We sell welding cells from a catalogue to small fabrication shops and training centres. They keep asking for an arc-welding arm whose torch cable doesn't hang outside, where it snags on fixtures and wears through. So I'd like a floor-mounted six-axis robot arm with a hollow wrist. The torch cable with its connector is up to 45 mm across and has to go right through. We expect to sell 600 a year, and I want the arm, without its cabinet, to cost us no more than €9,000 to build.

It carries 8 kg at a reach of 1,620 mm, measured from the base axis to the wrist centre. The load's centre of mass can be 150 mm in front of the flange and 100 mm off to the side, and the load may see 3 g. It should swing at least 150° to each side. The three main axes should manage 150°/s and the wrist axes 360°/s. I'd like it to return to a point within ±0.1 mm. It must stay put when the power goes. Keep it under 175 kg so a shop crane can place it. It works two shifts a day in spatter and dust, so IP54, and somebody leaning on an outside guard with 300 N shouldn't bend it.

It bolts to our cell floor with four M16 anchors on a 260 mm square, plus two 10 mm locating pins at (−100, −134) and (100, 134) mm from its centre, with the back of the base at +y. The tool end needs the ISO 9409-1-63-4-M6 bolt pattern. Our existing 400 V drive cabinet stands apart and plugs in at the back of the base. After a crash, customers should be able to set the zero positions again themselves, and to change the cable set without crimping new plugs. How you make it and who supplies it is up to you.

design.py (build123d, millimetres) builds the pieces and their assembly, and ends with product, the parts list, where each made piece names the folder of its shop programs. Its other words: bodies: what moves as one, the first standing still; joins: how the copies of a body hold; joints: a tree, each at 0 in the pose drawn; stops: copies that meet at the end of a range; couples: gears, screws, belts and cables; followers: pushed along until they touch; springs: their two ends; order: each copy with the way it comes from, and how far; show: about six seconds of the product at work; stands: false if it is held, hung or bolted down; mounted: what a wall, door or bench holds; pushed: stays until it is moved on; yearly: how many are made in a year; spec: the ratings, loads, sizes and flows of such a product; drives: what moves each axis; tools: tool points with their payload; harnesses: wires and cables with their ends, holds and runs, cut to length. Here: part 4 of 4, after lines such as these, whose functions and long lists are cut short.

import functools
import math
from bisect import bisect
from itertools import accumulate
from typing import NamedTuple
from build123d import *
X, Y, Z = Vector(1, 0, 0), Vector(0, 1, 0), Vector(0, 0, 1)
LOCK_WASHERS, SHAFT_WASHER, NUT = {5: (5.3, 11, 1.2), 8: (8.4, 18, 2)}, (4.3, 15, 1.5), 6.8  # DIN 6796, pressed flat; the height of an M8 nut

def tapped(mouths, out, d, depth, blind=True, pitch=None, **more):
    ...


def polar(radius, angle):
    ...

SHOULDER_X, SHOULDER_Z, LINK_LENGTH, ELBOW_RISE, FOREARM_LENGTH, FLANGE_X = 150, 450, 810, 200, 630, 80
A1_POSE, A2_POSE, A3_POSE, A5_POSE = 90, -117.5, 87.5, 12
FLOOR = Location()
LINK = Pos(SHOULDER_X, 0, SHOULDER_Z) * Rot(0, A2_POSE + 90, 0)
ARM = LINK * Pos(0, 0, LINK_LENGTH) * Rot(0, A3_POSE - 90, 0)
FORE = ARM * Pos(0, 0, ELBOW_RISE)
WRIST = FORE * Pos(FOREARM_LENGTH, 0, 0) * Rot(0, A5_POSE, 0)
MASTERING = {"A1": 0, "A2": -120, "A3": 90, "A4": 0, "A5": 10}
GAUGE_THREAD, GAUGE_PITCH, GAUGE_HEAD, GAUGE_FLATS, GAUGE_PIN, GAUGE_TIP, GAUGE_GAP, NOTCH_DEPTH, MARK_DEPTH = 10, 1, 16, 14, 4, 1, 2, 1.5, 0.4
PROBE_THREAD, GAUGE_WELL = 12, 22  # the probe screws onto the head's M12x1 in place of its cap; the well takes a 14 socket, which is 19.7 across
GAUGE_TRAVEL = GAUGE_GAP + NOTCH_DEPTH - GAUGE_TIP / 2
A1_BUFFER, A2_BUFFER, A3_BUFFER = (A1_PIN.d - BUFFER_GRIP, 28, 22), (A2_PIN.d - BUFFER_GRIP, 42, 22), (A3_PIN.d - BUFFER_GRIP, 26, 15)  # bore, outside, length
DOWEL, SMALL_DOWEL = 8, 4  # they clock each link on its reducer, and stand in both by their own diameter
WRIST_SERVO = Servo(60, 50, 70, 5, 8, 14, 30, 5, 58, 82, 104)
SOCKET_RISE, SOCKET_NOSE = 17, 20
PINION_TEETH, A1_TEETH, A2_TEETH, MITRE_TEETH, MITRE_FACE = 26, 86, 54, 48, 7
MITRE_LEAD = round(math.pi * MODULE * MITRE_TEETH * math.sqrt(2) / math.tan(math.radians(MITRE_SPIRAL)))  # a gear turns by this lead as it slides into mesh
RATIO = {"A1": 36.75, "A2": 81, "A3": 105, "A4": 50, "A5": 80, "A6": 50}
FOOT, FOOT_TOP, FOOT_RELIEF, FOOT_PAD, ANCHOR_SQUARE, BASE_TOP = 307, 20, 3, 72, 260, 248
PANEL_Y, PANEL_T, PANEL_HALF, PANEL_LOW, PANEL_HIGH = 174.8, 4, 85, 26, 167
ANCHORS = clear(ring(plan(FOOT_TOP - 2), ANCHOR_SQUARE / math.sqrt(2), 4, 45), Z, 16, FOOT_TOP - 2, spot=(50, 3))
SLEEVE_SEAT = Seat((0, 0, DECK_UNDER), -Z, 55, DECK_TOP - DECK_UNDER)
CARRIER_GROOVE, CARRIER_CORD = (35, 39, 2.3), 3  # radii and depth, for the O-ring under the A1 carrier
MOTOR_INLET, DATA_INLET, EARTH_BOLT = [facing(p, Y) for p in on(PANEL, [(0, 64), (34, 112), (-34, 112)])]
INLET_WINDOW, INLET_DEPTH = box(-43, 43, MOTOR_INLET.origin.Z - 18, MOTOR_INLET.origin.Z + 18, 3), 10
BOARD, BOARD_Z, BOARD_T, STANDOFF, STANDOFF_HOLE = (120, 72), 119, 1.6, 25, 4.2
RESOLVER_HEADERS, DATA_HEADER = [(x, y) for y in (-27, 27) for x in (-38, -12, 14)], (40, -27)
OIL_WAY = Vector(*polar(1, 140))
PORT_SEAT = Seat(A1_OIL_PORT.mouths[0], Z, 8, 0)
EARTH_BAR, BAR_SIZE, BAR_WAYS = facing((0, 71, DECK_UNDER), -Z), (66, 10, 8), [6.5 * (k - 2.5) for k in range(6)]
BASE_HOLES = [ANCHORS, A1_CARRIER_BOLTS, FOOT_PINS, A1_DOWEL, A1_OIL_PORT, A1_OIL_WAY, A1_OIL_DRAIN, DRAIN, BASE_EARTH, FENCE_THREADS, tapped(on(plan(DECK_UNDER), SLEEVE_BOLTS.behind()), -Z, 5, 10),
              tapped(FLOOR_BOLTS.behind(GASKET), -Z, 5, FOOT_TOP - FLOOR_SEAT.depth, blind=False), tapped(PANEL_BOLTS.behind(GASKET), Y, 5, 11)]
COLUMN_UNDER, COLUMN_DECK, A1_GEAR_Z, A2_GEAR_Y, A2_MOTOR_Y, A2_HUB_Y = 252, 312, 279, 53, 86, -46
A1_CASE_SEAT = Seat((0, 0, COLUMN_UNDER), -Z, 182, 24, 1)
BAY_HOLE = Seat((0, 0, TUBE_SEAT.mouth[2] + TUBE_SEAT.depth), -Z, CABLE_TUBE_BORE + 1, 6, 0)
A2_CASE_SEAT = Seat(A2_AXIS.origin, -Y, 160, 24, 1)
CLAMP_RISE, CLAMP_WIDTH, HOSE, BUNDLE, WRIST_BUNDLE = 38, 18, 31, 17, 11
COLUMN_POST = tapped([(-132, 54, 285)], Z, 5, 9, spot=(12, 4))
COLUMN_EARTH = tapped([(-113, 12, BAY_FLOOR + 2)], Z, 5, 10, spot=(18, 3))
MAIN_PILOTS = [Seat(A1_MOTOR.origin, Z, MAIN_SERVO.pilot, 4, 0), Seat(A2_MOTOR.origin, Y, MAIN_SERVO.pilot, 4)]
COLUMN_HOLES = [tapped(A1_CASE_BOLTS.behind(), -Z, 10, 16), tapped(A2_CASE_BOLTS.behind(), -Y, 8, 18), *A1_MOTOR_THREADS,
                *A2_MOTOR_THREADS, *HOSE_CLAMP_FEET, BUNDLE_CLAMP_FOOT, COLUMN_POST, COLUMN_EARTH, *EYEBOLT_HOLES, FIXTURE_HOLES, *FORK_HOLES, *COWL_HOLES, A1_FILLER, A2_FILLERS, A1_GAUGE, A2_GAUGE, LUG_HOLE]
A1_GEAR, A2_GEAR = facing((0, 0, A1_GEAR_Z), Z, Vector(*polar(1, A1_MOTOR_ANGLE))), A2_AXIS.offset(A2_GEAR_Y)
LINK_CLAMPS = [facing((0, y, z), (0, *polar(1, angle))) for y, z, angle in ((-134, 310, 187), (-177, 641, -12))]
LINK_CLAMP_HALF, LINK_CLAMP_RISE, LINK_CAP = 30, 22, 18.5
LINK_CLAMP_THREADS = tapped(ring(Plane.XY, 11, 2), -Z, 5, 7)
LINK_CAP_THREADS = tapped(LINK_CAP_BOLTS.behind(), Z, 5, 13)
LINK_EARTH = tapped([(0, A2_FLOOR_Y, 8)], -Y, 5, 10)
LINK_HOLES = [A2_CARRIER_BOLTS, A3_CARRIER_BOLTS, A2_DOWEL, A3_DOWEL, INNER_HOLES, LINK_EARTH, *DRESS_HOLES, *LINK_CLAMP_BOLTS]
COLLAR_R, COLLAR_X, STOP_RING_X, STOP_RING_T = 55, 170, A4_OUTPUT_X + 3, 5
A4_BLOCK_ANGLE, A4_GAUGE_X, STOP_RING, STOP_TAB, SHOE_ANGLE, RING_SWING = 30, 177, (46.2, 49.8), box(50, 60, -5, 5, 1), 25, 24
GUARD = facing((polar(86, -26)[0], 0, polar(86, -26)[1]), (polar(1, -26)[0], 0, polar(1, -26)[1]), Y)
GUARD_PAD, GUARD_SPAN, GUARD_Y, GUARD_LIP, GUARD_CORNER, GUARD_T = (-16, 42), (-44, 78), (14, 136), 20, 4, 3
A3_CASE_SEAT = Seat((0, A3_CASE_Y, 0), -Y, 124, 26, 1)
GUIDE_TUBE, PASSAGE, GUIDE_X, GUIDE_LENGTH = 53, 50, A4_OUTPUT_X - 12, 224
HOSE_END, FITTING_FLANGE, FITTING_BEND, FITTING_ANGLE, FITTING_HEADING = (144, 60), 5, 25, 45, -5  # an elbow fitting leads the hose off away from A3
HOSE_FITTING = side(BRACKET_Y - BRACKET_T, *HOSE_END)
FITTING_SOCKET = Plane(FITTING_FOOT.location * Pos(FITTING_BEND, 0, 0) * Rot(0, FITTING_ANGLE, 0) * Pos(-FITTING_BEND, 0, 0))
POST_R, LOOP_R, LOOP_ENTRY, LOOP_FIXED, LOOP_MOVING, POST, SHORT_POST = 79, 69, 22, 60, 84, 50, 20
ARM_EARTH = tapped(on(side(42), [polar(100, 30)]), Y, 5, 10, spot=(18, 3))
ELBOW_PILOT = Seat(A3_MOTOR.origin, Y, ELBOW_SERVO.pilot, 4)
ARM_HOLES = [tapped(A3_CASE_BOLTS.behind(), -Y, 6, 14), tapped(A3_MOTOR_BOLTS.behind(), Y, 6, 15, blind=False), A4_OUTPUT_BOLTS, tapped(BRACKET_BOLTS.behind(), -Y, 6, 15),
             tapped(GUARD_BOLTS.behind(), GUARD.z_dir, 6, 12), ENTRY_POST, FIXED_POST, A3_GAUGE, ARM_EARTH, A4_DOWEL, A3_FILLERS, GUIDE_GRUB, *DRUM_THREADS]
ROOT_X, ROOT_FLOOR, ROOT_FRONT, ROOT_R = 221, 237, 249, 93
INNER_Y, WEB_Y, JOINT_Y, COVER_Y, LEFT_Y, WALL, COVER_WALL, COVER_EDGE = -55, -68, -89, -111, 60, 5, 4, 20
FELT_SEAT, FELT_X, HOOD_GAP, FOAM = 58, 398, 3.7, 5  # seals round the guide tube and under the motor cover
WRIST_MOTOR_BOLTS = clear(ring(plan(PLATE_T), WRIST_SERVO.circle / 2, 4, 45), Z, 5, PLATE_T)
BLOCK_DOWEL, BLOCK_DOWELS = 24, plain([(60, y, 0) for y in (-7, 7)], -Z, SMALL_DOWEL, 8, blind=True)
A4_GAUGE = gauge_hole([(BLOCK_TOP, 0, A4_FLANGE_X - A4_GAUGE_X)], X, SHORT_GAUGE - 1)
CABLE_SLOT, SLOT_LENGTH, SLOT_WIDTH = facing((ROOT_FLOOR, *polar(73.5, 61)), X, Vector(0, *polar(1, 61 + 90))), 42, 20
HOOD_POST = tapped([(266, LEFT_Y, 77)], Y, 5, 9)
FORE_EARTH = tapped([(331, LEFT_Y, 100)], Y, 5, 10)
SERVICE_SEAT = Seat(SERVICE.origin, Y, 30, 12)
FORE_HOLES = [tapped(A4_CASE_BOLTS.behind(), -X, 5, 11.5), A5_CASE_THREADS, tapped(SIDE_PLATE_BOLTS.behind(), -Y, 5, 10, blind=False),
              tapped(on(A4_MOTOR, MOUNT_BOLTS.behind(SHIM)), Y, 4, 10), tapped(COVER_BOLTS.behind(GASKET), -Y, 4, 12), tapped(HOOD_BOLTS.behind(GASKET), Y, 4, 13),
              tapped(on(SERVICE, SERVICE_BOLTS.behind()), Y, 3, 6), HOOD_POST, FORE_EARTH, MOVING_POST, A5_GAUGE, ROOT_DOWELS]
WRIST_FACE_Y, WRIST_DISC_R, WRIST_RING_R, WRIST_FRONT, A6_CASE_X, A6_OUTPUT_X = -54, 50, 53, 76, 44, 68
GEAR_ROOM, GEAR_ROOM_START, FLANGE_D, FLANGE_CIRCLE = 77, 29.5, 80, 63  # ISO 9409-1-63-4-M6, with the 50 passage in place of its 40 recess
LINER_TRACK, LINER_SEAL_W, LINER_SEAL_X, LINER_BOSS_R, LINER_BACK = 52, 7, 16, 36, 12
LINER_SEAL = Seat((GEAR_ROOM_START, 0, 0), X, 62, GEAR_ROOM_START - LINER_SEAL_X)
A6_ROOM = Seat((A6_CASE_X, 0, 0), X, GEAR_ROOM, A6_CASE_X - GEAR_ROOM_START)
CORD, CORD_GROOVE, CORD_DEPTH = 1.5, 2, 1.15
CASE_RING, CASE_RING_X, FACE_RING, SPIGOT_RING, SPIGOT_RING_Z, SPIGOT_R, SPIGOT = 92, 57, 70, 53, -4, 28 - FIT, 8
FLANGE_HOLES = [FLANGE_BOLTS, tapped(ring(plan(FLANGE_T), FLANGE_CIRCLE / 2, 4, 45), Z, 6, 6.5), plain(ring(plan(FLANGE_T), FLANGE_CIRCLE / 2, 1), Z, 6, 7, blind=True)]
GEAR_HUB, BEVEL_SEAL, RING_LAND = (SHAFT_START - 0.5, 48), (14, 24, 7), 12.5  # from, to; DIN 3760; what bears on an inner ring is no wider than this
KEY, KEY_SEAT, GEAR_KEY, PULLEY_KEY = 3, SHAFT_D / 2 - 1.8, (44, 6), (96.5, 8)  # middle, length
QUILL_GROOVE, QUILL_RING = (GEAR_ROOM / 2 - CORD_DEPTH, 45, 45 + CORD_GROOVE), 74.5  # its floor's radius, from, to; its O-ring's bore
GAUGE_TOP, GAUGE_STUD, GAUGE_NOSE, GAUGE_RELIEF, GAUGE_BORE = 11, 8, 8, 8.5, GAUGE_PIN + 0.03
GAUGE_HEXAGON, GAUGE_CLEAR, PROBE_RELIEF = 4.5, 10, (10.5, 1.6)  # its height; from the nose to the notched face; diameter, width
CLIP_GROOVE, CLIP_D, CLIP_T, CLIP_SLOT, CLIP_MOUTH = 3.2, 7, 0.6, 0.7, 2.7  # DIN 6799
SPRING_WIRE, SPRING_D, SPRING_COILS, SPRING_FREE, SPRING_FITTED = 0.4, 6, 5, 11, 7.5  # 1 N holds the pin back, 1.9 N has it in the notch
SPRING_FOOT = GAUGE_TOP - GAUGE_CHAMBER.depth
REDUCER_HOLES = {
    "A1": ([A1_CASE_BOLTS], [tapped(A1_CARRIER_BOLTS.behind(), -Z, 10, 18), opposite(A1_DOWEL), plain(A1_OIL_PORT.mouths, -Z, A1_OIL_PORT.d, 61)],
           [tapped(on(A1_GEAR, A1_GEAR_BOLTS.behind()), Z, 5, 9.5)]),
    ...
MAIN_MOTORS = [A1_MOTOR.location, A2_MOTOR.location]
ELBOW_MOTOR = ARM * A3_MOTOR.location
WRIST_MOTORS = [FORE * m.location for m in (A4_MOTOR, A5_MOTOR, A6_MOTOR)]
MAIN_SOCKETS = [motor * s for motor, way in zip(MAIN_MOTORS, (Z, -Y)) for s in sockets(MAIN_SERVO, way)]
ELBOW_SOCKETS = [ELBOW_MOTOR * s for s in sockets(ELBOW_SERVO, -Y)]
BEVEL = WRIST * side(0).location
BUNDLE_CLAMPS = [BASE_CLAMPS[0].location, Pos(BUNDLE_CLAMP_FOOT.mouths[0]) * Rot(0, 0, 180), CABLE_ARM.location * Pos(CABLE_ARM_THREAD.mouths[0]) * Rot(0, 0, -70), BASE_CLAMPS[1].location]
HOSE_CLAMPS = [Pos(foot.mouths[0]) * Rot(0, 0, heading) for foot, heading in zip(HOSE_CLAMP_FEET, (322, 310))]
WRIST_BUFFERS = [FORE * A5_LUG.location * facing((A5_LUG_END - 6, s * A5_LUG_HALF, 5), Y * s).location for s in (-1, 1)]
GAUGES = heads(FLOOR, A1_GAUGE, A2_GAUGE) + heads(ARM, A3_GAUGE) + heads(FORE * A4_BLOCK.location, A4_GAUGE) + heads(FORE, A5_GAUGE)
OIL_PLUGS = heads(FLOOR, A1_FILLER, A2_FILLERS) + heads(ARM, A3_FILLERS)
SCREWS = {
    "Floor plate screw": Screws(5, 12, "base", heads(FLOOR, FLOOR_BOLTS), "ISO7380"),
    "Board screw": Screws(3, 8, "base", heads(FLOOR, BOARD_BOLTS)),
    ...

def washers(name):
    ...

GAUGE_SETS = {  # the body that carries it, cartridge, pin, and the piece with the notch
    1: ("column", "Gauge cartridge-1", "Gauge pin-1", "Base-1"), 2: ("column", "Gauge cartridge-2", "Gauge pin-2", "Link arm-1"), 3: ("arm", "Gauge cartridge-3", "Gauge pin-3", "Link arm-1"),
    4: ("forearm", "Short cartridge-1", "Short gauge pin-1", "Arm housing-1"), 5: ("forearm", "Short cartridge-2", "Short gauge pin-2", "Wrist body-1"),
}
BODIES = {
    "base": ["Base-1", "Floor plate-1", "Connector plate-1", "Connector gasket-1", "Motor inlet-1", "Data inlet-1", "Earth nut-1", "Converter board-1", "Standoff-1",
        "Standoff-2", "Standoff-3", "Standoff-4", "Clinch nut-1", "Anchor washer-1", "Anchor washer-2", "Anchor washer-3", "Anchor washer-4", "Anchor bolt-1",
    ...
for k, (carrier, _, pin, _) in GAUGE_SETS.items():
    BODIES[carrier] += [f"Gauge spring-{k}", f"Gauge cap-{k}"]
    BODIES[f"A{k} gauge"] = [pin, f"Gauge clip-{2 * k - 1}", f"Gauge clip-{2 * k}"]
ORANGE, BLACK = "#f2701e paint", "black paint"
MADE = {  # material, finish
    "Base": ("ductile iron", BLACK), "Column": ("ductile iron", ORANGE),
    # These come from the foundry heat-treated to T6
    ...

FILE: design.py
SERVOS = {  # name, then grams of stator, rotor, brake, resolver and each socket
    "Main": ("AC servo motor 110 mm, 400 V 2 kW, 4.8 N m, with shaft seal, resolver and 24 V brake of 12 N m", 4300, 1700, 1100, 350, 50),
    "Elbow": ("AC servo motor 80 mm, 400 V 1 kW, 2.6 N m, with shaft seal, resolver and 24 V brake of 4.5 N m", 2100, 850, 650, 220, 50),
    "Wrist": ("AC servo motor 60 mm, 400 V 400 W, 0.64 N m, with resolver and 24 V brake of 1.3 N m", 650, 330, 320, 100),
}
UNITS = {  # name, then grams of case, output and input
    "A1": ("hollow cycloidal reducer size 50, 36.75:1, 490 N m, with main bearings and lip seal", 6600, 6400, 1100),
    "A2": ("cycloidal reducer size 60, 81:1, 600 N m, with main bearings and lip seal", 3700, 6300, 600),
    "A3": ("cycloidal reducer size 25, 105:1, 245 N m, with main bearings and lip seal", 1700, 2500, 250),
    "A4": ("large-bore flat strain wave reducer, built to order, size 32, bore 55, 50:1, 53 N m, with crossed-roller bearing and seal", 1000, 700, 350),
    "A5": ("flat strain wave reducer size 25, 80:1, 44 N m, with crossed-roller bearing and seal", 380, 480, 110),
    "A6": ("large-bore flat strain wave reducer, built to order, size 32 with narrow teeth, bore 54, 50:1, 27 N m, with crossed-roller bearing", 430, 200, 140),
}
THREADS = {
    "Base": BASE_HOLES, "Column": COLUMN_HOLES, "Link arm": LINK_HOLES, "Arm housing": ARM_HOLES, "Forearm": FORE_HOLES, "Tool flange": FLANGE_HOLES,
    "A4 stop block": [A4_GAUGE], "Link clamp": [LINK_CLAMP_THREADS, LINK_CAP_THREADS], "Wrist motor": [tapped(WRIST_MOTOR_BOLTS.behind(), Z, 5, WRIST_SERVO.flange)],
    **{f"{axis} reducer {part}": holes for axis in UNITS for part, holes in zip(("case", "output", "input"), REDUCER_HOLES[axis])},
}


def male(d, pitch, z0, z1):
    return [{"male": True, "d": d, "pitch": pitch, "from": [0, 0, z0], "to": [0, 0, z1]}]


def bought(name, material, finish, grams, **more):
    return {"bought": name, "material": material, "finish": finish, "grams": grams, **more}


GRADES = {"ISO4762": "12.9", "ISO7380": "10.9", "ISO10642": "10.9", "ISO4026": "45H"}
PLATED_GRADES = {"Bracket screw": "8.8"}  # zinc plating would embrittle class 12.9
PIECES = {
    **{name: {"folder": name.lower().replace(" ", "_"), "material": material, "finish": finish} for name, (material, finish) in MADE.items()},
    **{f"{size} {part}": bought(name, "steel", "nickel" if part == "socket" else "steel" if part == "rotor" else BLACK, mass)
       for size, (name, *grams) in SERVOS.items() for part, mass in zip(("motor", "rotor", "brake", "resolver", "socket"), grams)},
    **{f"{axis} reducer {part}": bought(name, "steel", ORANGE if part == "case" and axis in ("A2", "A3") else "steel", mass)
       for axis, (name, *grams) in UNITS.items() for part, mass in zip(("case", "output", "input"), grams)},
    # The patch of adhesive locks each thread, and seals those that open into an oil room. Earth screws are bare, and bear through lock washers on unpainted faces
    **{name: {"bought": f"{s.standard} M{s.d}x{s.length} " + ("8.8" if "Earth" in name else f"{PLATED_GRADES.get(name, GRADES[s.standard])} with locking patch")} for name, s in SCREWS.items()},
    **{f"{name} O-ring": {"bought": f"ORING {seat.d}x1.5", "material": "rubber NBR"}
       for name, seat in (("Sleeve", SLEEVE_SEAT), ("Main", MAIN_PILOTS[0]), ("Elbow", ELBOW_PILOT), ("Cap", SERVICE_SEAT), ("Port", PORT_SEAT), ("A6", A6_ROOM))},
    "Carrier O-ring": {"bought": f"ORING {2 * CARRIER_GROOVE[0] + 1}x{CARRIER_CORD}", "material": "rubber NBR"},
    **{f"{name} O-ring": {"bought": f"ORING {d}x{CORD}", "material": "rubber NBR"} for name, d in (("Quill", QUILL_RING), ("Case", CASE_RING), ("Face", FACE_RING), ("Spigot", SPIGOT_RING))},
    **{f"{axis} O-ring": {"bought": f"ORING {seat.d - 5}x3", "material": "rubber NBR"} for axis, seat in (("A1", A1_CASE_SEAT), ("A2", A2_CASE_SEAT), ("A3", A3_CASE_SEAT))},
    **{f"{axis} belt": bought(f"toothed belt HTD {length}-5M-9", "rubber CR", "black rubber", length // 28) for axis, length in (("A4", 385), ("A5", 695), ("A6", 840))},
    "Sleeve seal": bought("radial shaft seal 55x68x8 NBR", "rubber NBR", "black rubber", 16),
    "Flange seal": bought("radial shaft seal 80x95x7 FKM", "rubber FKM", "black rubber", 30),
    "Tube felt": bought(f"oiled felt ring {GUIDE_TUBE}x{FELT_SEAT + 2}x6", "felt", "grey felt", 2),
    "Liner seal": bought(f"radial shaft seal {LINER_TRACK}x{LINER_SEAL.d}x{LINER_SEAL_W} FKM", "rubber FKM", "black rubber", 11),
    "Bevel seal": bought("radial shaft seal {}x{}x{} FKM".format(*BEVEL_SEAL), "rubber FKM", "black rubber", 4),
    "Gauge cap": bought(f"slotted protective screw cap M{PROBE_THREAD}x{GAUGE_PITCH} with seal", "brass", "nickel", 5,
                        threads=[{"male": False, "d": PROBE_THREAD, "pitch": GAUGE_PITCH, "from": [0, 0, GAUGE_HEXAGON], "to": [0, 0, GAUGE_TOP + 1]}]),
    "Earth bar": bought(f"earth terminal bar, {len(BAR_WAYS)} ways to 6 mm2, with a clamping screw each", "brass", "brass", 42),
    "Bay grommet": bought(f"split sealing grommet IP65 for a {BAY_HOLE.d} hole and a {BUNDLE} cable", "rubber EPDM", "black rubber", 16),
    "Hood seal": bought(f"self-adhesive EPDM sponge strip, {FOAM} thick, cut to length", "foam", "black rubber", 1),
    "Grommet": bought(f"slit oval cable grommet for a {SLOT_LENGTH} x {SLOT_WIDTH} slot and a bundle of {WRIST_BUNDLE}", "rubber EPDM", "black rubber", 3),
    "Mitre gear": bought("spiral mitre gear m1.5 z48, 35 degrees right hand, hardened and lapped, bore 10 with keyway", "steel", "steel", 190),
    "Mitre ring": bought("spiral mitre ring gear m1.5 z48, 35 degrees left hand, hardened and lapped, bore 58", "steel", "steel", 85),
    "Bearing inner ring": {"bought": "BEARING 6800"}, "Bearing outer ring": {"bought": "BEARING 6800"},  # the sealed kind, 2RS, which the name can't say
    "Motor inlet": bought("heavy-duty bulkhead connector, 36 pins and earth, 16 A 690 V, with its flange gasket", "aluminium", "grey paint", 260),
    "Data inlet": bought("M23 flange receptacle, 9 pins, with its flange gasket", "brass", "nickel", 55),
    "Bundle clamp": bought(f"hinged cable clamp {BUNDLE} mm on a foot", "PA6", "black plastic", 20),
    "Hose clamp": bought(f"hinged conduit clamp {HOSE} mm on a foot", "PA6", "dark grey plastic", 22),
    **{name: bought(f"two-part conduit block clamp {HOSE} mm with M5 inserts", "PA6", "black plastic", 18) for name in ("Link clamp", "Link clamp cap")},
    "Hose fitting": bought(f"split, flanged {FITTING_ANGLE} degree conduit elbow {HOSE} mm", "PA6", "black plastic", 25),
    "Anchor bolt": bought("hexagon head screw M16 of a heavy-duty floor anchor", "steel", "zinc steel", 72, threads=male(16, 2, 0, -3 - ANCHORS.depth)),
    **{name: bought(f"hexagon spacer M5 x {length}", "steel", "zinc steel", grams, threads=male(5, 0.8, 0, -7)) for name, length, grams in (("Tie post", POST, 22), ("Short tie post", SHORT_POST, 9))},
    "Oil plug": bought("screw plug DIN 908 M10x1 with bonded seal", "steel", "zinc steel", 7, threads=male(10, 1, 0, -8)),
    "Drain plug": bought("taper screw plug DIN 906 M10x1 with sealing patch", "steel", "zinc steel", 4, threads=male(10, 1, 0, -8)),
    **{f"{name} buffer": bought("polyurethane buffer sleeve {:g}x{}x{}, 92 Shore A".format(*size), "TPU", "#c8641e plastic", grams)
       for name, size, grams in (("Stop", A1_BUFFER, 6), ("Shoulder", A2_BUFFER, 26), ("Elbow", A3_BUFFER, 7))},
    **{f"{name} lock washer": bought(f"conical spring washer DIN 6796 for M{d}", "steel", "zinc steel", grams) for name, d, grams in (("Bolt", 8, 3), ("Screw", 5, 0.7))},
    **{f"{name} washer": {"bought": f"ISO7089 M{d}"} for name, d in (("A2", 10), ("A3", 8), ("A4", 5), ("Plate", 5), ("Earth", 8))},  # hardened, 300 HV
    "Shaft washer": bought("shaft end washer {}x{}x{}".format(*SHAFT_WASHER), "steel", "blackened steel", 2),
    **{f"{name} key": bought(f"parallel key DIN 6885 A {KEY}x{KEY}x{length}", "steel", "steel", 0.5) for name, (_, length) in (("Gear", GEAR_KEY), ("Shaft", PULLEY_KEY))},
    "Block dowel": {"bought": f"ISO2338 {SMALL_DOWEL}x{BLOCK_DOWEL}"},
    "Dowel": bought(f"diamond locating pin {DOWEL} x {2 * DOWEL}, shank p6, head e8, hardened and ground", "steel", "steel", 5),
    "Small dowel": bought(f"diamond locating pin {SMALL_DOWEL} x {2 * SMALL_DOWEL}, shank p6, head e8, hardened and ground", "steel", "steel", 0.6),
    "Gauge clip": {"bought": f"DIN6799 {CLIP_GROOVE}"},
    "Standoff": {"bought": f"STANDOFF M3x{STANDOFF}"}, "Clinch nut": {"bought": "CLINCH M6"}, "Earth nut": {"bought": "ISO4032 M8"}, "Anchor washer": {"bought": "ISO7089 M16"},
}
for name, patterns in THREADS.items():
    if threads := [{"male": False, "d": h.d, "pitch": h.pitch, "from": p, "to": q} for h in patterns if h.pitch for p, q in zip(h.mouths, h.behind())]:
        PIECES[name]["threads"] = threads
for name in ("Gauge cartridge", "Short cartridge"):
    PIECES[name]["threads"] = male(GAUGE_THREAD, GAUGE_PITCH, -2, -GAUGE_STUD) + male(PROBE_THREAD, GAUGE_PITCH, GAUGE_HEXAGON + PROBE_RELIEF[1], GAUGE_TOP)
for name in ("Drain screw", "Drum screw", "Bracket screw", "Earth bolt", "Earth screw", "Earth bar screw"):
    PIECES[name]["finish"] = "zinc steel"
for name, s in SCREWS.items():
    for k in range(len(s.places)):
        BODIES[s.body if isinstance(s.body, str) else s.body[k]].append(f"{name}-{k + 1}")


def at(frame, *point):
    return [round(v, 3) for v in (frame * Pos(*point)).position]


def way(frame, direction):
    return [round(v, 6) for v in (frame * Pos(Vector(direction).normalized())).position - frame.position]


def hinge(name, parent, child, frame, axis, limits=None, pose=0):
    joint = {"name": name, "type": "hinge", "on": parent, "moves": child, "at": at(frame, 0, 0, 0), "axis": way(frame, axis)}
    return joint | ({"range": [limits[0] - pose, limits[1] - pose]} if limits else {})


def gauge_slide(k):
    axis, pose = f"A{k}", (A1_POSE, A2_POSE, A3_POSE, 0, A5_POSE)[k - 1]
    return hinge(f"{axis} gauge", GAUGE_SETS[k][0], f"{axis} gauge", GAUGES[k - 1], -Z, (0, GAUGE_TRAVEL)) | {"type": "slide", "after": {axis: MASTERING[axis] - pose}}


def reducer(axis, joint, sign):
    return {"follows": joint, "drive": axis, "ratio": sign * RATIO[axis], "between": [f"{axis} reducer input-1", f"{axis} reducer {'case' if axis in ('A1', 'A3', 'A4') else 'output'}-1"], "unit": True}


def put(names, frame=FLOOR, direction=None, travel=60):
    step = {"put": [names] if isinstance(names, str) else names}
    return step if direction is None else step | {"from": way(frame, direction), "travel": travel}


def tighten(name, *numbers):
    s = SCREWS[name]
    numbers = numbers or range(1, len(s.places) + 1)
    return put([f"{name}-{k}" for k in numbers], s.places[numbers[0] - 1], Z, s.length + 30)


def screw_in(name, places, *numbers):
    return [put(f"{name}-{k}", places[k - 1], Z, 25) for k in numbers]


def group(name, *steps):
    return {"group": name, "steps": list(steps)}


def unit(axis):
    return [f"{axis} reducer {part}-1" for part in ("case", "output", "input")]


def servo(size, k):
    plugs = [f"{size} socket-{2 * k - 1}", f"{size} socket-{2 * k}"] if size != "Wrist" else []
    return [f"{size} {part}-{k}" for part in ("motor", "rotor", "brake", "resolver")] + plugs


def stretched(name):
    return {"put": [name], "in_place": "wound"}


def wrist_drive(k, carrier):
    frame = WRIST_MOTORS[k - 1]
    return group(f"A{k + 3} drive", put(servo("Wrist", k)), put(carrier, frame, Z), tighten(f"A{k + 3} motor screw"), put(f"Motor pulley-{k}", frame, Z), tighten("Pulley set screw", k))


def gauge(k):
    (_, cartridge, pin, _), place = GAUGE_SETS[k], GAUGES[k - 1]
    return group(f"cartridge {k}", put(pin), put(f"Gauge clip-{2 * k}", place, -X, 10), put(f"Gauge spring-{k}", place, -Z), put(cartridge, place, -Z), put(f"Gauge clip-{2 * k - 1}", place, -X, 10))


def fit_gauge(k):
    return put(f"@cartridge {k}", GAUGES[k - 1], Z, 60 if k < 4 else 25)


def led_in(name, frame, *moves):
    return put(name) | {"path": [[round(v, 2) for v in (frame * Pos(*m)).position - frame.position] for m in moves]}


def link_clamp(k, *moves):
    return [group(f"link clamp {k}", put(f"Link clamp-{k}"), put(f"Link clamp cap-{k}", LINK * LINK_CLAMPS[k - 1].location, Z), tighten("Clamp cap screw", 2 * k - 1, 2 * k)),
            led_in(f"@link clamp {k}", LINK, *moves), tighten("Link clamp screw", 2 * k - 1, 2 * k)]


ORDER = [
    put("Base-1"), tighten("Drain screw"), put("Drain plug-1", FLOOR, OIL_WAY), put("Stop pin-1", FLOOR, Z), put("Stop buffer-1", FLOOR, Z), put("Dowel-1", FLOOR, Z),
    *map(gauge, GAUGE_SETS),
    group("A1 gearing", put(unit("A1")), put("A1 O-ring-1", FLOOR, Z), put("A1 gear-1", FLOOR, Z), tighten("A1 gear screw")),
    group("A2 gearing", put(unit("A2")), put("A2 O-ring-1", FLOOR, Y), put("A2 gear-1", FLOOR, Y), tighten("A2 gear screw")),
    *[group(f"A{k} drive", put(servo("Main", k)), put(f"Main O-ring-{k}", MAIN_MOTORS[k - 1], Z), put(f"Pinion-{k}", MAIN_MOTORS[k - 1], Z), tighten("Pinion set screw", k)) for k in (1, 2)],
    group("column", put("Column-1"), put("Shoulder stop pin-1", FLOOR, -Y, 80), put("Sleeve seal-1", FLOOR, -Z, 90), put("Cable tube-1", FLOOR, -Z, 100),
          put("@A1 gearing", FLOOR, -Z, 140), tighten("A1 case screw"),
          put("@A2 gearing", FLOOR, -Y, 240), tighten("A2 case screw"), *screw_in("Oil plug", OIL_PLUGS, 1, 2, 3), fit_gauge(1), fit_gauge(2)),
    put(["Carrier O-ring-1", "Port O-ring-1"], FLOOR, Z), put("@column", FLOOR, Z), tighten("A1 output screw"),
    put("Sleeve O-ring-1", FLOOR, -Z, 200), put("Cable sleeve-1", FLOOR, -Z, 320), tighten("Sleeve screw"),
    put("Earth bar-1", FLOOR, -Z, 200), put(["Screw lock washer-5", "Screw lock washer-6"], FLOOR, -Z, 200), tighten("Earth bar screw"),
    put("Cable arm-1", FLOOR, -Z, 200), tighten("Cable arm screw"), put("Bundle clamp-3", FLOOR, -Z, 200), tighten("Clamp screw", 3),
    put("Screw lock washer-1", FLOOR, Z), tighten("Earth screw", 1),
    put(["Bundle clamp-2", "Hose clamp-1", "Hose clamp-2", "Tie post-1"], FLOOR, Z), tighten("Clamp screw", 2, 5, 6),
    put("@A1 drive", FLOOR, Z, 290), tighten("A1 motor screw"), put("@A2 drive", FLOOR, Y, 120), tighten("A2 motor screw"),
    put("Shoulder buffer-1", FLOOR, -Y),
    group("link arm", put("Link arm-1"), put(["Dowel-2", "Dowel-3"], LINK, Y), put("Elbow stop pin-1", LINK, Y), put("Elbow buffer-1", LINK, Y)),
    put("@link arm", FLOOR, -Y, 120), put([*washers("A2"), "Screw lock washer-2"], FLOOR, -Y, 150), tighten("A2 output screw"), tighten("Earth screw", 2),
    group("A3 gearing", put(unit("A3")), put("A3 O-ring-1", ARM, Y)),
    group("drum", put("Drum cover-1"), put("Cover ring-1", ARM, X), tighten("Drum screw", 5), tighten("Drum screw", 6)),
    group("arm", put("Arm housing-1"), put("Small dowel-1", ARM, X), put("@A3 gearing", ARM, -Y, 120), tighten("A3 case screw"), *screw_in("Oil plug", OIL_PLUGS, 4, 5),
          put("Elbow O-ring-1", ARM, Y), put(servo("Elbow", 1), ARM, Y, 110), tighten("A3 motor screw"), fit_gauge(3), put(["Short tie post-1", "Short tie post-2"], ARM, X),
          put("Screw lock washer-4", ARM, Y), tighten("Earth screw", 4), put("Hose bracket-1", ARM, -Y), tighten("Bracket screw"), put("Hose fitting-1", ARM, -Y), tighten("Fitting screw"),
          put("Elbow guard-1", ARM, GUARD.z_dir), tighten("Guard screw"), put("@drum", ARM, X, 350), tighten("Drum screw", 1), tighten("Drum screw", 2)),
    put("@arm", FLOOR, Y), put(washers("A3"), FLOOR, -Y, 150), tighten("A3 output screw"),
    group("A6 gearing", put(unit("A6")), put("Mitre ring-1", WRIST, -X), put("A6 O-ring-1", WRIST, -X), put(["Case O-ring-1", "Face O-ring-1"], WRIST, X)),
    group("flange", put("Tool flange-1"), put("Spigot O-ring-1", WRIST, -X)),
    group("bevel shaft", put("Bevel shaft-1"), put("Gear key-1", BEVEL, X), put("Mitre gear-1", WRIST, Y), put("Shaft washer-2", WRIST, Y), tighten("Shaft screw", 2)),
    group("bevel drive", put("Bearing quill-1"), put(["Bearing outer ring-1", "Bearing inner ring-1"], WRIST, Y), put("Bevel seal-1", WRIST, Y), put("@bevel shaft", WRIST, Y, 80),
          put("Bearing spacer-1", WRIST, -Y), put(["Bearing outer ring-2", "Bearing inner ring-2"], WRIST, -Y), put("Thrust collar-1", WRIST, -Y), put("Shaft key-1", BEVEL, X),
          put("Mesh shim-1", WRIST, Y), put("Quill O-ring-1", WRIST, Y)),
    group("wrist", put("Wrist body-1"), put("Liner seal-1", WRIST, X, 70), put("@bevel drive", WRIST, -Y),
          put("@A6 gearing", WRIST, X) | {"lead": -MITRE_LEAD, "at": at(WRIST, 0, 0, 0)}, tighten("A6 case screw"), put("Flange seal-1", WRIST, X),
          put("@flange", WRIST, X, 70), tighten("Flange screw"), tighten("Filler screw", 1), tighten("Filler screw", 2)),
    wrist_drive(1, "A4 motor mount-1"), wrist_drive(2, "Motor plate-1"), wrist_drive(3, "Motor plate-2"),
    group("A4 gearing", put(unit("A4")), put("A4 pulley-1", FORE, X), tighten("A4 pulley screw")),
    group("forearm", put("Forearm-1"), put("Tube felt-1", FORE, X, 320), put("@A4 gearing", FORE, -X), tighten("A4 case screw"),
          put(["Block dowel-1", "Block dowel-2"], FORE, -X), put("A4 stop block-1", FORE, -X), tighten("Block screw"), fit_gauge(4), *screw_in("Wrist buffer", WRIST_BUFFERS, 1, 2), put(unit("A5"), FORE, -Y), tighten("A5 case screw"),
          put("A5 pulley-1", FORE, -Y), tighten("A5 pulley screw"), put("@wrist", FORE, Y), tighten("A5 output screw"), put("A6 pulley-1", FORE, -Y), put("Shaft washer-1", FORE, -Y), tighten("Shaft screw", 1),
          put("@A5 drive", FORE, -Y, 140), put("@A6 drive", FORE, -Y, 150), put(washers("Plate"), FORE, -Y), tighten("Plate screw"),
          put("Mount shim-1", FORE, Y), put("@A4 drive", FORE, Y), tighten("Mount screw"),
          stretched("A4 belt-1"), stretched("A5 belt-1"), stretched("A6 belt-1"), put("Tie post-2", FORE, -X), put("Tie post-3", FORE, Y),
          put("Cap O-ring-1", FORE, Y), put("Service cap-1", FORE, Y), tighten("Cap screw"), fit_gauge(5), put("Screw lock washer-3", FORE, Y), tighten("Earth screw", 3)),
    put("A4 stop ring-1", FORE, X), put("@forearm", FORE, X, 250), put(washers("A4"), FORE, -X, 160), tighten("A4 output screw"), put("Guide tube-1", ARM, -X, 420), tighten("Tube set screw"),
    *link_clamp(1, (0, 1, -20), (0, 8.5, -44), (0, 6.5, -41), (0, 16, -105), (0, 2, -100), (0, -120, 0)), *link_clamp(2, (0, 7, 30), (0, 16, 40), (0, 16, 38), (0, 10, 61), (0, -120, 0)),
    {"put": ["Grommet-1"], "in_place": "opened"}, {"put": ["Bay grommet-1"], "in_place": "opened"},
    led_in("Cable fence-1", FLOOR, (0, 0, -30), (0, -30, 0), (0, 0, -200)), tighten("Fence screw"),
    group("floor", put("Floor plate-1"), put(["Clinch nut-1", "Clinch nut-2"], FLOOR, -Z), put(["Bundle clamp-1", "Bundle clamp-4"], FLOOR, Z), tighten("Clamp screw", 1, 4)),
    put("Floor gasket-1", FLOOR, -Z), put("@floor", FLOOR, -Z, 80), tighten("Floor plate screw"),
    group("connectors", put("Connector plate-1"), put([f"Standoff-{k}" for k in (1, 2, 3, 4)], FLOOR, Y), put(["Motor inlet-1", "Data inlet-1"], FLOOR, Y), tighten("Motor inlet screw"),
          tighten("Data inlet screw"), put("Bolt lock washer-1", FLOOR, -Y), tighten("Earth bolt"), *[put(name, FLOOR, Y) for name in ("Earth nut-1", "Earth washer-1", "Bolt lock washer-2", "Earth nut-2")],
          put("Converter board-1", FLOOR, -Y), tighten("Board screw")),
    put("Connector gasket-1", FLOOR, Y), put("@connectors", FLOOR, Y), tighten("Connector plate screw"),
    *screw_in("Gauge cap", GAUGES, *GAUGE_SETS), put("Drum lid-1", FORE, Y, 100), *[tighten("Drum screw", k) for k in (3, 4, 7, 8)],
    put("Cover gasket-1", FORE, -Y), put("Belt cover-1", FORE, -Y), tighten("Belt cover screw"),
    group("hood", put("Motor cover-1"), put("Hood seal-1", FORE, -Y)), put("Hood gasket-1", FORE, Y, 90), put("@hood", FORE, Y, 90), tighten("Motor cover screw"),
    *[led_in(f"{name}-{k}", FLOOR, (0, 0, 50), (p.X, p.Y, 0)) for name in ("Anchor washer", "Anchor bolt") for k, p in enumerate(ANCHORS.mouths, 1)],
]

# ---------------------------------------------------------------- Cable set
# The drives, the brake outputs and the stop circuit are in the controller's cabinet, which is left out. Rails:
#   400 V three-phase from each axis's own drive, through the motor inlet: A1 and A2 4.5 A (14 peak), A3 2.4 A (7), A4 to A6 1.1 A (3.3)
#   24 V from the brake outputs, through the motor inlet: A1 and A2 0.7 A, A3 0.5 A, A4 to A6 0.3 A
#   24 V 0.2 A from the cabinet, through the data inlet, to the converter board, which makes 5 V and 3.3 V
# Earth: the site's earth bolt, the inlet's one earth contact and a stud on each of column, link arm, arm housing and forearm have their own wires to the base's earth bar.
# Each resolver cable's screen goes by its drain wire to pin 9, and through the board's screws to the earthed connector plate.
# The motor wires are fine-stranded single cores, which bear the joints' twist; outside the castings they lie in the hoses or in a closed polyurethane sleeve, on which the plugs' glands seal.
# Motor and brake of axis n hang on pins 6n-5 to 6n of the motor inlet; its resolver and thermistor hang on the board's Jn.
DATA_CORES = [("+24V", "brown"), ("GND", "blue"), ("BUS_A", "white"), ("BUS_B", "black")]
RESOLVER_SIGNALS = ("SIN_P", "SIN_N", "COS_P", "COS_N", "TEMP")
RESOLVER_CABLES = [(0.08, 4.6)] * 3 + [(0.05, 4)] * 3  # mm2 a core, and diameter: the wrist's are finer, for the A4 loop
WRIST_PINS = (1, 6, 2, 7, 5, 10)  # two empty columns keep the 24 V brake 12.6 mm from the phases


def resolver_cores(k):
    nets = (*(f"A{k}_{signal}" for signal in ("EXC_P", "EXC_N", *RESOLVER_SIGNALS)), "GND", "SCREEN")
    return list(zip(nets, ("white", "brown", "green", "yellow", "grey", "pink", "blue", "red", "black")))


def motor_wires(k, gauge, amps, brake):
    leads = [("U", gauge, "brown", amps), ("V", gauge, "black", amps), ("W", gauge, "grey", amps), ("PE", gauge, "green-yellow", 0), ("BRAKE+", 22, "red", brake), ("BRAKE-", 22, "blue", brake)]
    return [[net if net == "PE" else f"A{k}_{net}", f"inlet.{6 * k - 6 + pin}", f"motor{k}.{pin if k < 4 else WRIST_PINS[pin - 1]}", f"AWG{size} flex PTFE 600 V {colour}", load]
            for pin, (net, size, colour, load) in enumerate(leads, 1)]


def plug(copy, by, frame, point, out, row=Y):
    return {"on": copy, "by": by, "at": at(frame, *point), "out": way(frame, out), "row": way(frame, row), "keyed": "axis number on a sleeve, and the length of its branch"}


def inlet(copy, by, plane, pins):
    back = plane.offset(-INLET_DEPTH).location
    return {"on": copy, "by": by, "at": at(back, *(sum(v) / len(pins) for v in zip(*pins))), "out": way(back, -Z), "pins": {str(k): at(back, *p) for k, p in enumerate(pins, 1)}}


def earth(k, frame, hole, out):
    return {"on": f"Earth screw-{k}", "by": "ring M5", "at": at(frame, *hole.mouths[0]), "out": way(frame, out), "row": way(frame, hole.out)}


def bar(*ways):
    mouths = [at(EARTH_BAR.location, BAR_WAYS[k], -BAR_SIZE[1] / 2, BAR_SIZE[2] / 2) for k in ways]
    return {"on": "Earth bar-1", "by": "ferrule", "at": [sum(v) / len(ways) for v in zip(*mouths)], "out": way(EARTH_BAR.location, -Y), "pins": {str(k): p for k, p in enumerate(mouths, 1)}}


def hold(kind, copy, frame, point, along):
    return {kind: copy, "at": at(frame, *point), "along": way(frame, along)}


def led(frame, *points):
    return [at(frame, *p) for p in points]


def in_drum(x, angle, radius=LOOP_R):
    return x, *polar(radius, angle)


LOOP_LEGS = 112, 204  # x of the A4 loop's fixed and moving leg
MOUTH, EYE = (SOCKET_NOSE, 0, SOCKET_RISE), (0, 0, CLAMP_RISE)

ENDS = {"inlet": inlet("Motor inlet-1", "spring", MOTOR_INLET, [(6 * column - 33, 6 * row - 6) for column in range(12) for row in range(3)]), "bar": bar(1, 2, 3, 4),
        "column earth": earth(1, FLOOR, COLUMN_EARTH, -Y), "link earth": earth(2, LINK, LINK_EARTH, Z), "forearm earth": earth(3, FORE, FORE_EARTH, -X), "arm earth": earth(4, ARM, ARM_EARTH, (2, 0, 1))}
ENDS |= {f"board{k}": {"board": "Converter board-1", "ref": f"J{k}", "keyed": "axis number on a sleeve"} for k in range(1, 7)}
for k, place in enumerate(MAIN_SOCKETS + ELBOW_SOCKETS):
    name, by = (("motor", "M17 6"), ("resolver", "M17 9"))[k % 2]
    ENDS[f"{name}{k // 2 + 1}"] = plug(f"Main socket-{k + 1}" if k < 4 else f"Elbow socket-{k - 3}", by, place, MOUTH, X)
for name, by, y in (("motor", "Mini-Fit 2x5", 10), ("resolver", "Micro-Fit 2x5", -12)):
    ENDS[f"{name}4"] = plug("Wrist resolver-1", by, WRIST_MOTORS[0], (WRIST_SERVO.square / 2, y, 12 - WRIST_SERVO.length), X)
    for k in (2, 3):
        ENDS[f"{name}{k + 3}"] = plug(f"Wrist resolver-{k}", by, WRIST_MOTORS[k - 1], (0, -y, -WRIST_SERVO.length), -Z, X)
HOLDS = {
    **{name: hold("by", f"Bundle clamp-{k + 1}", BUNDLE_CLAMPS[k], EYE, X) for k, name in enumerate(("floor", "column", "swing", "coil"))},
    "bay": hold("by", "Bay grommet-1", Pos(BAY_HOLE.mouth), (0, 0, 3), Z),
    "rear": hold("by", "Hose clamp-1", HOSE_CLAMPS[0], EYE, X), "side": hold("by", "Hose clamp-2", HOSE_CLAMPS[1], EYE, X),
    "post": hold("tie", "Tie post-1", Pos(COLUMN_POST.mouths[0]), (-9, 0, POST - 6), Y),
    **{name: hold("by", f"Link clamp-{k + 1}", LINK * LINK_CLAMPS[k].location, (0, 0, LINK_CLAMP_RISE), up) | {"after": f"Link clamp screw-{2 * k + 1}"}
       for k, (name, up) in enumerate((("low", Y), ("high", -Y)))},
    "corner": hold("on", "Link arm-1", LINK, (-38, -130, 270), (0, 0.18, -1)) | {"by": "glue"},
    "elbow": hold("by", "Hose fitting-1", ARM * HOSE_FITTING.location * FITTING_SOCKET.location, (0, 0, CLAMP_WIDTH / 2), -Z),
    "entry": hold("tie", "Short tie post-1", FORE, in_drum(LOOP_LEGS[0], LOOP_ENTRY), in_drum(0, LOOP_ENTRY + 90)),
    "drum": hold("tie", "Short tie post-2", FORE, in_drum(LOOP_LEGS[0], LOOP_FIXED), in_drum(0, LOOP_FIXED + 90)),
    "root": hold("tie", "Tie post-2", FORE, in_drum(LOOP_LEGS[1], LOOP_MOVING), in_drum(0, LOOP_MOVING - 90)) | {"after": "Tie post-2"},
    "hood": hold("tie", "Tie post-3", FORE * Pos(HOOD_POST.mouths[0]), (10.5, 22, -5), Y),
}
HOSE_COVER = "conduit 23"  # soft corrugated polyurethane: polyamide would crack in the bends at the ends of travel
A1_COIL = [(62, 242, 38), (38, 280, 32), (30, 0, 33), (42, 65, 44), (52, 100, 63), (54, 128, 87), (46, 160, 108), (38, 208, 121), (42, 262, 126), (56, 303, 124)]  # radius, angle, height
A4_LOOP = [*[(LOOP_LEGS[0], a) for a in range(110, 201, 30)], (124, 222), (156, 232), (188, 222), *[(LOOP_LEGS[1], a) for a in range(200, 109, -30)]]  # x, angle
RUNS = [
    {"via": ["inlet", 190, [0, 130, 50], [-30, 100, 36], "floor"], "cover": "braid"},
    # The branches' slack lies behind the fence, and lets the connector plate come off
    *[[f"board{k}", length, [x + 4, 106, BOARD_Z + y - 18], [x / 2 - 4, 100, 52], [-50, 90, 44], "floor"]
      for k, ((x, y), length) in enumerate(zip(RESOLVER_HEADERS, (152, 170, 185, 200, 210, 216)), 1)],
    {"via": ["bar", 235, [-8, 106, 180], [-52, 110, 164], [-58, 108, 110], [-58, 94, 56], "floor"], "cover": "braid"},
    # A1: a coil that winds up and unwinds like a clock spring, from 0.6 to 1.5 turns. It takes the travel in bending; from the arm's clamp on, the bundle turns with the column
    {"via": ["floor", 102, [-104, 24, 46], "coil", 435, *[[*polar(r, a), z] for r, a, z in A1_COIL], "swing", 335, [80, 0, 123], [62, 32, 123], [30, 28, 125], [4, 4, 146], [0, 0, 200], "bay"], "cover": "braid"},
    {"via": ["bay", 118, [-12, -3, 347], [-45, -9, 355], "column"], "cover": "sleeve"},
    {"via": ["column", 112, [-116, -10, 346], [-122, 12, 348], [-108, 26, 362], "motor1"], "cover": "sleeve"},
    ["column", 150, [-120, -8, 346], [-128, 22, 354], [-112, 40, 378], "resolver1"],
    ["column", 75, [-116, -18, 338], [-118, -22, 318], "column earth"],
    {"via": ["column", 100, [-116, -6, 343], [-134, 22, 333], "post"], "cover": "sleeve"},
    {"via": ["post", 290, [-132, 125, 338], [-80, 200, 362], "motor2"], "cover": "sleeve"},
    ["post", 300, [-136, 130, 338], [-90, 225, 362], "resolver2"],
    {"via": ["column", 104, [-120, -22, 342], [-131, -48, 330], "rear"], "cover": "sleeve"},
    # A2 and A3: the hose swings in front of each hub, and bows inside the link arm; its tightest bend is nearly two diameters
    {"via": ["rear", 98, "side", 572, [20, -180, 331], [74, -205, 369], [107, -203, 419], [122, -167, 471], [114, -126, 515], *led(LINK, (0, -134, 150), (0, -144, 225)), "low"], "cover": HOSE_COVER},
    ["low", 125, *led(LINK, (-14, -158, 340), (-38, -152, 326)), "corner", 265, *led(LINK, (-42, -120, 190), (-38, -92, 110), (-6, -78, 55)), "link earth"],
    {"via": ["low", 334, *led(LINK, (0, -168, 400), (0, -172, 540)), "high"], "cover": "sleeve"},
    {"via": ["high", 604, *led(ARM, (-6, -139, -106), (-4, -139, -36), (5, -169, 26), (34, -212, 72), (90, -242, 98), (158, -233, 99), (197, -181, 79)), "elbow"], "cover": HOSE_COVER},
    {"via": ["elbow", 285, *led(ARM, (144, -48, 60), (146, 40, 66), (125, 122, 59)), "motor3"], "cover": "sleeve"},
    ["elbow", 305, *led(ARM, (144, -48, 60), (152, 50, 66), (140, 150, 59)), "resolver3"],
    ["elbow", 160, *led(ARM, (144, -48, 60), (140, 10, 66), (122, 42, 68)), "arm earth"],
    {"via": ["elbow", 276, *led(ARM, (144, -48, 60), (135, -6, 68), (122, 40, 92), (114, 70, 130), (112, 77, 170), (112, 71, 204)), "entry"], "cover": "sleeve"},
    # A4: a loop that rolls round the drum, in a closed sleeve, as the drum is open to spatter and dust
    {"via": ["entry", 47, *led(FORE, in_drum(LOOP_LEGS[0], (LOOP_ENTRY + LOOP_FIXED) / 2)), "drum",
             480, *led(FORE, *[in_drum(x, a, 78) for x, a in A4_LOOP]), "root",
             126, *led(FORE, in_drum(212, 64, 71), CABLE_SLOT.origin, (260, 44, 62), (273, 63, 65)), "hood"], "cover": "sleeve"},
    ["hood", 85, *led(FORE, (288, 98, 78), (300, 76, 96)), "forearm earth"],
    ["hood", 135, *led(FORE, (296, 112, 66), (345, 108, 64), (368, 103, 58)), "motor4"], ["hood", 145, *led(FORE, (300, 108, 72), (340, 94, 74), (366, 86, 64)), "resolver4"],
    ["hood", 135, *led(FORE, (300, 104, 66), (342, 88, 60)), "motor5"], ["hood", 160, *led(FORE, (304, 112, 70), (356, 92, 78)), "resolver5"],
    ["hood", 85, *led(FORE, (287, 98, 68), (296, 80, 66)), "motor6"], ["hood", 210, *led(FORE, (300, 118, 58), (330, 96, 56), (312, 66, 62)), "resolver6"],
]
HARNESSES = [
    {"name": "Cable set", "after": "A4 stop ring-1", "ends": ENDS, "holds": HOLDS, "runs": RUNS,
     "wires": [wire for k, load in enumerate([(18, 4.5, 0.7)] * 2 + [(20, 2.4, 0.5)] + [(22, 1.1, 0.3)] * 3, 1) for wire in motor_wires(k, *load)]
     + [["PE", f"bar.{pin}", f"{stud} earth.1", "AWG18 flex PTFE 600 V green-yellow"] for pin, stud in enumerate(("column", "link", "arm", "forearm"), 1)],
     "cables": [{"kind": f"8x{mm2} screened robot cable, twisted pairs and drain wire", "d": d, "from": f"board{k}", "to": f"resolver{k}",
                 "cores": [[net, str(pin), str(pin), colour, 0.02] for pin, (net, colour) in enumerate(resolver_cores(k), 1)]} for k, (mm2, d) in enumerate(RESOLVER_CABLES, 1)]},
    {"name": "Data lead", "after": "Board screw-1",
     "ends": {"board": {"board": "Converter board-1", "ref": "J7"}, "inlet": inlet("Data inlet-1", "solder", DATA_INLET, [polar(4, a) for a in range(0, 360, 90)])},
     "runs": [{"via": ["board", 90, [42, 128, 84], [46, 146, 76], [44, 161, 86], "inlet"], "cover": "twisted"}],
     "wires": [[net, f"board.{pin}", f"inlet.{pin}", f"AWG24 flex {colour}", 0.2] for pin, (net, colour) in enumerate(DATA_CORES, 1)]},
    {"name": "Earth lead", "after": "Earth bar screw-1",
     "ends": {"bar": bar(0), "bolt": {"on": "Earth bolt-1", "by": "ring M8", "at": at(EARTH_BOLT.location, 0, 0, -PANEL_T), "out": [-0.4, 0, -0.9], "row": [0, -1, 0]}},
     "runs": [["bar", 275, [-26, 110, 179], [-58, 114, 162], [-70, 118, 120], [-64, 124, 80], [-56, 150, 68], "bolt"]], "wires": [["PE", "bar.1", "bolt.1", "4 mm2 flex green-yellow"]]},
    {"name": "Inlet earth lead", "after": "Earth bar screw-1",
     "ends": {"bar": bar(5), "inlet": inlet("Motor inlet-1", "ferrule", MOTOR_INLET, [(39, 0)])},
     "runs": [["bar", 225, [30, 104, 174], [66, 108, 120], [56, 125, 70], "inlet"]], "wires": [["PE", "bar.1", "inlet.1", "4 mm2 flex green-yellow"]]},
]

product = {
    "name": "Six-axis hollow-wrist industrial robot arm, 8 kg, 1,620 mm",
    "yearly": 600,
    "pieces": PIECES,
    "bodies": BODIES,
    "joins": [*[[f"Standoff-{k}", "Connector plate-1", "press"] for k in (1, 2, 3, 4)], *[[f"Clinch nut-{k}", "Floor plate-1", "press"] for k in (1, 2)],
              ["Sleeve seal-1", "Column-1", "press"], ["Flange seal-1", "Wrist body-1", "press"], ["Grommet-1", "Forearm-1", "press"],
              ["Tube felt-1", "Forearm-1", "glue"], ["Liner seal-1", "Wrist body-1", "press"], ["Hood seal-1", "Motor cover-1", "glue"], ["Bay grommet-1", "Column-1", "press"],
              *[join for pin, seat, buffer in (("Stop pin-1", "Base-1", "Stop buffer-1"), ("Shoulder stop pin-1", "Column-1", "Shoulder buffer-1"), ("Elbow stop pin-1", "Link arm-1", "Elbow buffer-1"))
                for join in ([pin, seat, "press"], [buffer, pin, "press"])],
              *[[f"Wrist buffer-{k}", "Forearm-1", "glue"] for k in (1, 2)],
              ["Dowel-1", "Base-1", "press"], *[[f"Dowel-{k}", "Link arm-1", "press"] for k in (2, 3)], ["Small dowel-1", "Arm housing-1", "press"],
              ["Bevel seal-1", "Bearing quill-1", "press"], ["Cable tube-1", "Column-1", "press"], *[[f"Block dowel-{k}", "A4 reducer case-1", "press"] for k in (1, 2)],
              ["Mitre ring-1", "A6 reducer input-1", "press"], *[[f"Bearing outer ring-{k}", "Bearing quill-1", "press"] for k in (1, 2)]],
    "joints": [
        hinge("A1", "base", "column", Pos(0, 0, COLUMN_UNDER), Z, (-170, 170), A1_POSE),
        hinge("A2", "column", "link arm", LINK, Y, (-185, 65), A2_POSE),
        hinge("A3", "link arm", "arm", ARM, Y, (-120, 180), A3_POSE),
        hinge("A4", "arm", "forearm", FORE * Pos(ROOT_X, 0, 0), X, (-185, 185)),
        hinge("A5", "forearm", "wrist", WRIST, Y, (-120, 140), A5_POSE),
        hinge("A6", "wrist", "flange", WRIST * Pos(A6_OUTPUT_X, 0, 0), X, (-350, 350)),
        hinge("A1 input", "column", "A1 input", A1_GEAR.location, Z),
        hinge("A1 rotor", "column", "A1 rotor", MAIN_MOTORS[0], -Z),
        hinge("A2 input", "column", "A2 input", A2_GEAR.location, Z),
        hinge("A2 rotor", "column", "A2 rotor", MAIN_MOTORS[1], -Z),
        hinge("A3 rotor", "arm", "A3 rotor", ELBOW_MOTOR, -Z),
        hinge("A4 input", "forearm", "A4 input", FORE * Pos(ROOT_FLOOR, 0, 0), X),
        hinge("A4 rotor", "forearm", "A4 rotor", WRIST_MOTORS[0], -Z),
        hinge("A5 input", "forearm", "A5 input", WRIST * Pos(0, WEB_Y, 0), Y),
        hinge("A5 rotor", "forearm", "A5 rotor", WRIST_MOTORS[1], -Z),
        hinge("A6 input", "wrist", "A6 input", WRIST * Pos(A6_CASE_X, 0, 0), X),
        hinge("A6 shaft", "wrist", "A6 shaft", WRIST * Pos(0, WEB_Y, 0), Y),
        hinge("A6 rotor", "forearm", "A6 rotor", WRIST_MOTORS[2], -Z),
        hinge("A4 stop", "arm", "A4 stop", FORE * Pos(STOP_RING_X, 0, 0), X, (-RING_SWING, RING_SWING)),
        *map(gauge_slide, GAUGE_SETS),
    ],
    "stops": [*[{"joint": "A4 stop", "at": end, "between": ["A4 stop ring-1", "Arm housing-1"]} for end in (-RING_SWING, RING_SWING)],
              *[{"joint": f"A{k} gauge", "at": end, "between": pair} for k, (_, cartridge, pin, notched) in GAUGE_SETS.items()
                for end, pair in ((0, [f"Gauge clip-{2 * k - 1}", cartridge]), (GAUGE_TRAVEL, [pin, notched]))]],
    "followers": [{"joint": "A4 stop", "between": ["A4 stop ring-1", "A4 stop block-1"], "pushed": True}],
    "springs": [{"copy": f"Gauge spring-{k}", "from": [GAUGE_SETS[k][0], at(place, 0, 0, SPRING_FOOT)], "to": [f"A{k} gauge", at(place, 0, 0, SPRING_FOOT + SPRING_FITTED)]}
                for k, place in enumerate(GAUGES, 1)],
    "couples": [
        reducer("A1", "A1 input", -1), reducer("A2", "A2 input", 1), reducer("A3", "A3 rotor", -1),
        reducer("A4", "A4 input", 1), reducer("A5", "A5 input", -1), reducer("A6", "A6 input", -1),
        {"follows": "A1 rotor", "drive": "A1 input", "ratio": -A1_TEETH / PINION_TEETH, "between": ["Pinion-1", "A1 gear-1"]},
        {"follows": "A2 rotor", "drive": "A2 input", "ratio": -A2_TEETH / PINION_TEETH, "between": ["Pinion-2", "A2 gear-1"]},
        {"follows": "A6 shaft", "drive": "A6 input", "ratio": 1, "between": ["Mitre gear-1", "Mitre ring-1"]},
        {"follows": "A4 rotor", "drive": "A4 input", "between": ["Motor pulley-1", "A4 pulley-1"], "belt": "A4 belt-1"},
        {"follows": "A5 rotor", "drive": "A5 input", "between": ["Motor pulley-2", "A5 pulley-1"], "belt": "A5 belt-1"},
        {"follows": "A6 rotor", "drive": "A6 shaft", "between": ["Motor pulley-3", "A6 pulley-1"], "belt": "A6 belt-1"},
    ],
    # Rated torque: the motor's, times the ratio (122, 168, 105, 80, 80, 60), times 77 to 81% on the cycloidal axes and 57 to 70% in the wrist. A2's 620 is held to its reducer's 600
    "drives": [
        {"joint": "A1", "by": ["Main motor-1", "Main rotor-1"], "rated": 450, "peak": 1000, "speed": 220, "brake": True},
        {"joint": "A2", "by": ["Main motor-2", "Main rotor-2"], "rated": 600, "peak": 1300, "speed": 178, "brake": True},
        {"joint": "A3", "by": ["Elbow motor-1", "Elbow rotor-1"], "rated": 220, "peak": 500, "speed": 270, "brake": True},
        {"joint": "A4", "by": ["Wrist motor-1", "Wrist rotor-1"], "rated": 36, "peak": 90, "speed": 430, "brake": True},
        {"joint": "A5", "by": ["Wrist motor-2", "Wrist rotor-2"], "rated": 34, "peak": 74, "speed": 430, "brake": True},
        {"joint": "A6", "by": ["Wrist motor-3", "Wrist rotor-3"], "rated": 22, "peak": 55, "speed": 630, "brake": True, "with": "A5"},
    ],
    "tools": [{"on": "Tool flange-1", "at": at(WRIST, FLANGE_X, 0, 0), "payload_kg": 8}],
    "order": ORDER,
    "harnesses": HARNESSES,
    "show": [{"move": {"A1": -45, "A2": 60, "A3": 0, "A5": 48}, "seconds": 1.5},
             {"move": {"A1": 35, "A2": 68, "A3": -12, "A4": 25, "A5": 52, "A6": 80}, "seconds": 2, "steady": True},
             {"move": {"A1": 35, "A2": 50, "A3": 10, "A4": 150, "A5": -85, "A6": -280}, "seconds": 1.5},
             {"move": {"A1": 0, "A2": 0, "A3": 0, "A4": 0, "A5": 0, "A6": 0}, "seconds": 1.5}],
    "stands": False,
    "mounted": ["Base-1", *[f"Anchor bolt-{k}" for k in (1, 2, 3, 4)]],
    # IP54 holds for the base, the gear rooms and the forearm; the drum and the link arm hold only cable, and are open
    "spec": {"grams": 150000, "volts": 400, "ip": 54, "mates": [["Tool flange-1", f"PCD {FLANGE_CIRCLE}"], ["Base-1", f"holes {ANCHOR_SQUARE}"]],
             # The payload at 3 g, downward and sideways, and a hand's full force on the guard
             "loads": [*[{"on": "Tool flange-1", "newtons": 240, "way": down, "at": at(WRIST, FLANGE_X, 0, 0)} for down in ([0, 0, -1], [0, 1, 0])],
                       {"on": "Elbow guard-1", "newtons": 300, "way": way(ARM, -GUARD.z_dir), "at": at(ARM * GUARD.location, GUARD_Y[1] - 10, sum(GUARD_SPAN) / 2, GUARD_T)}]},
}
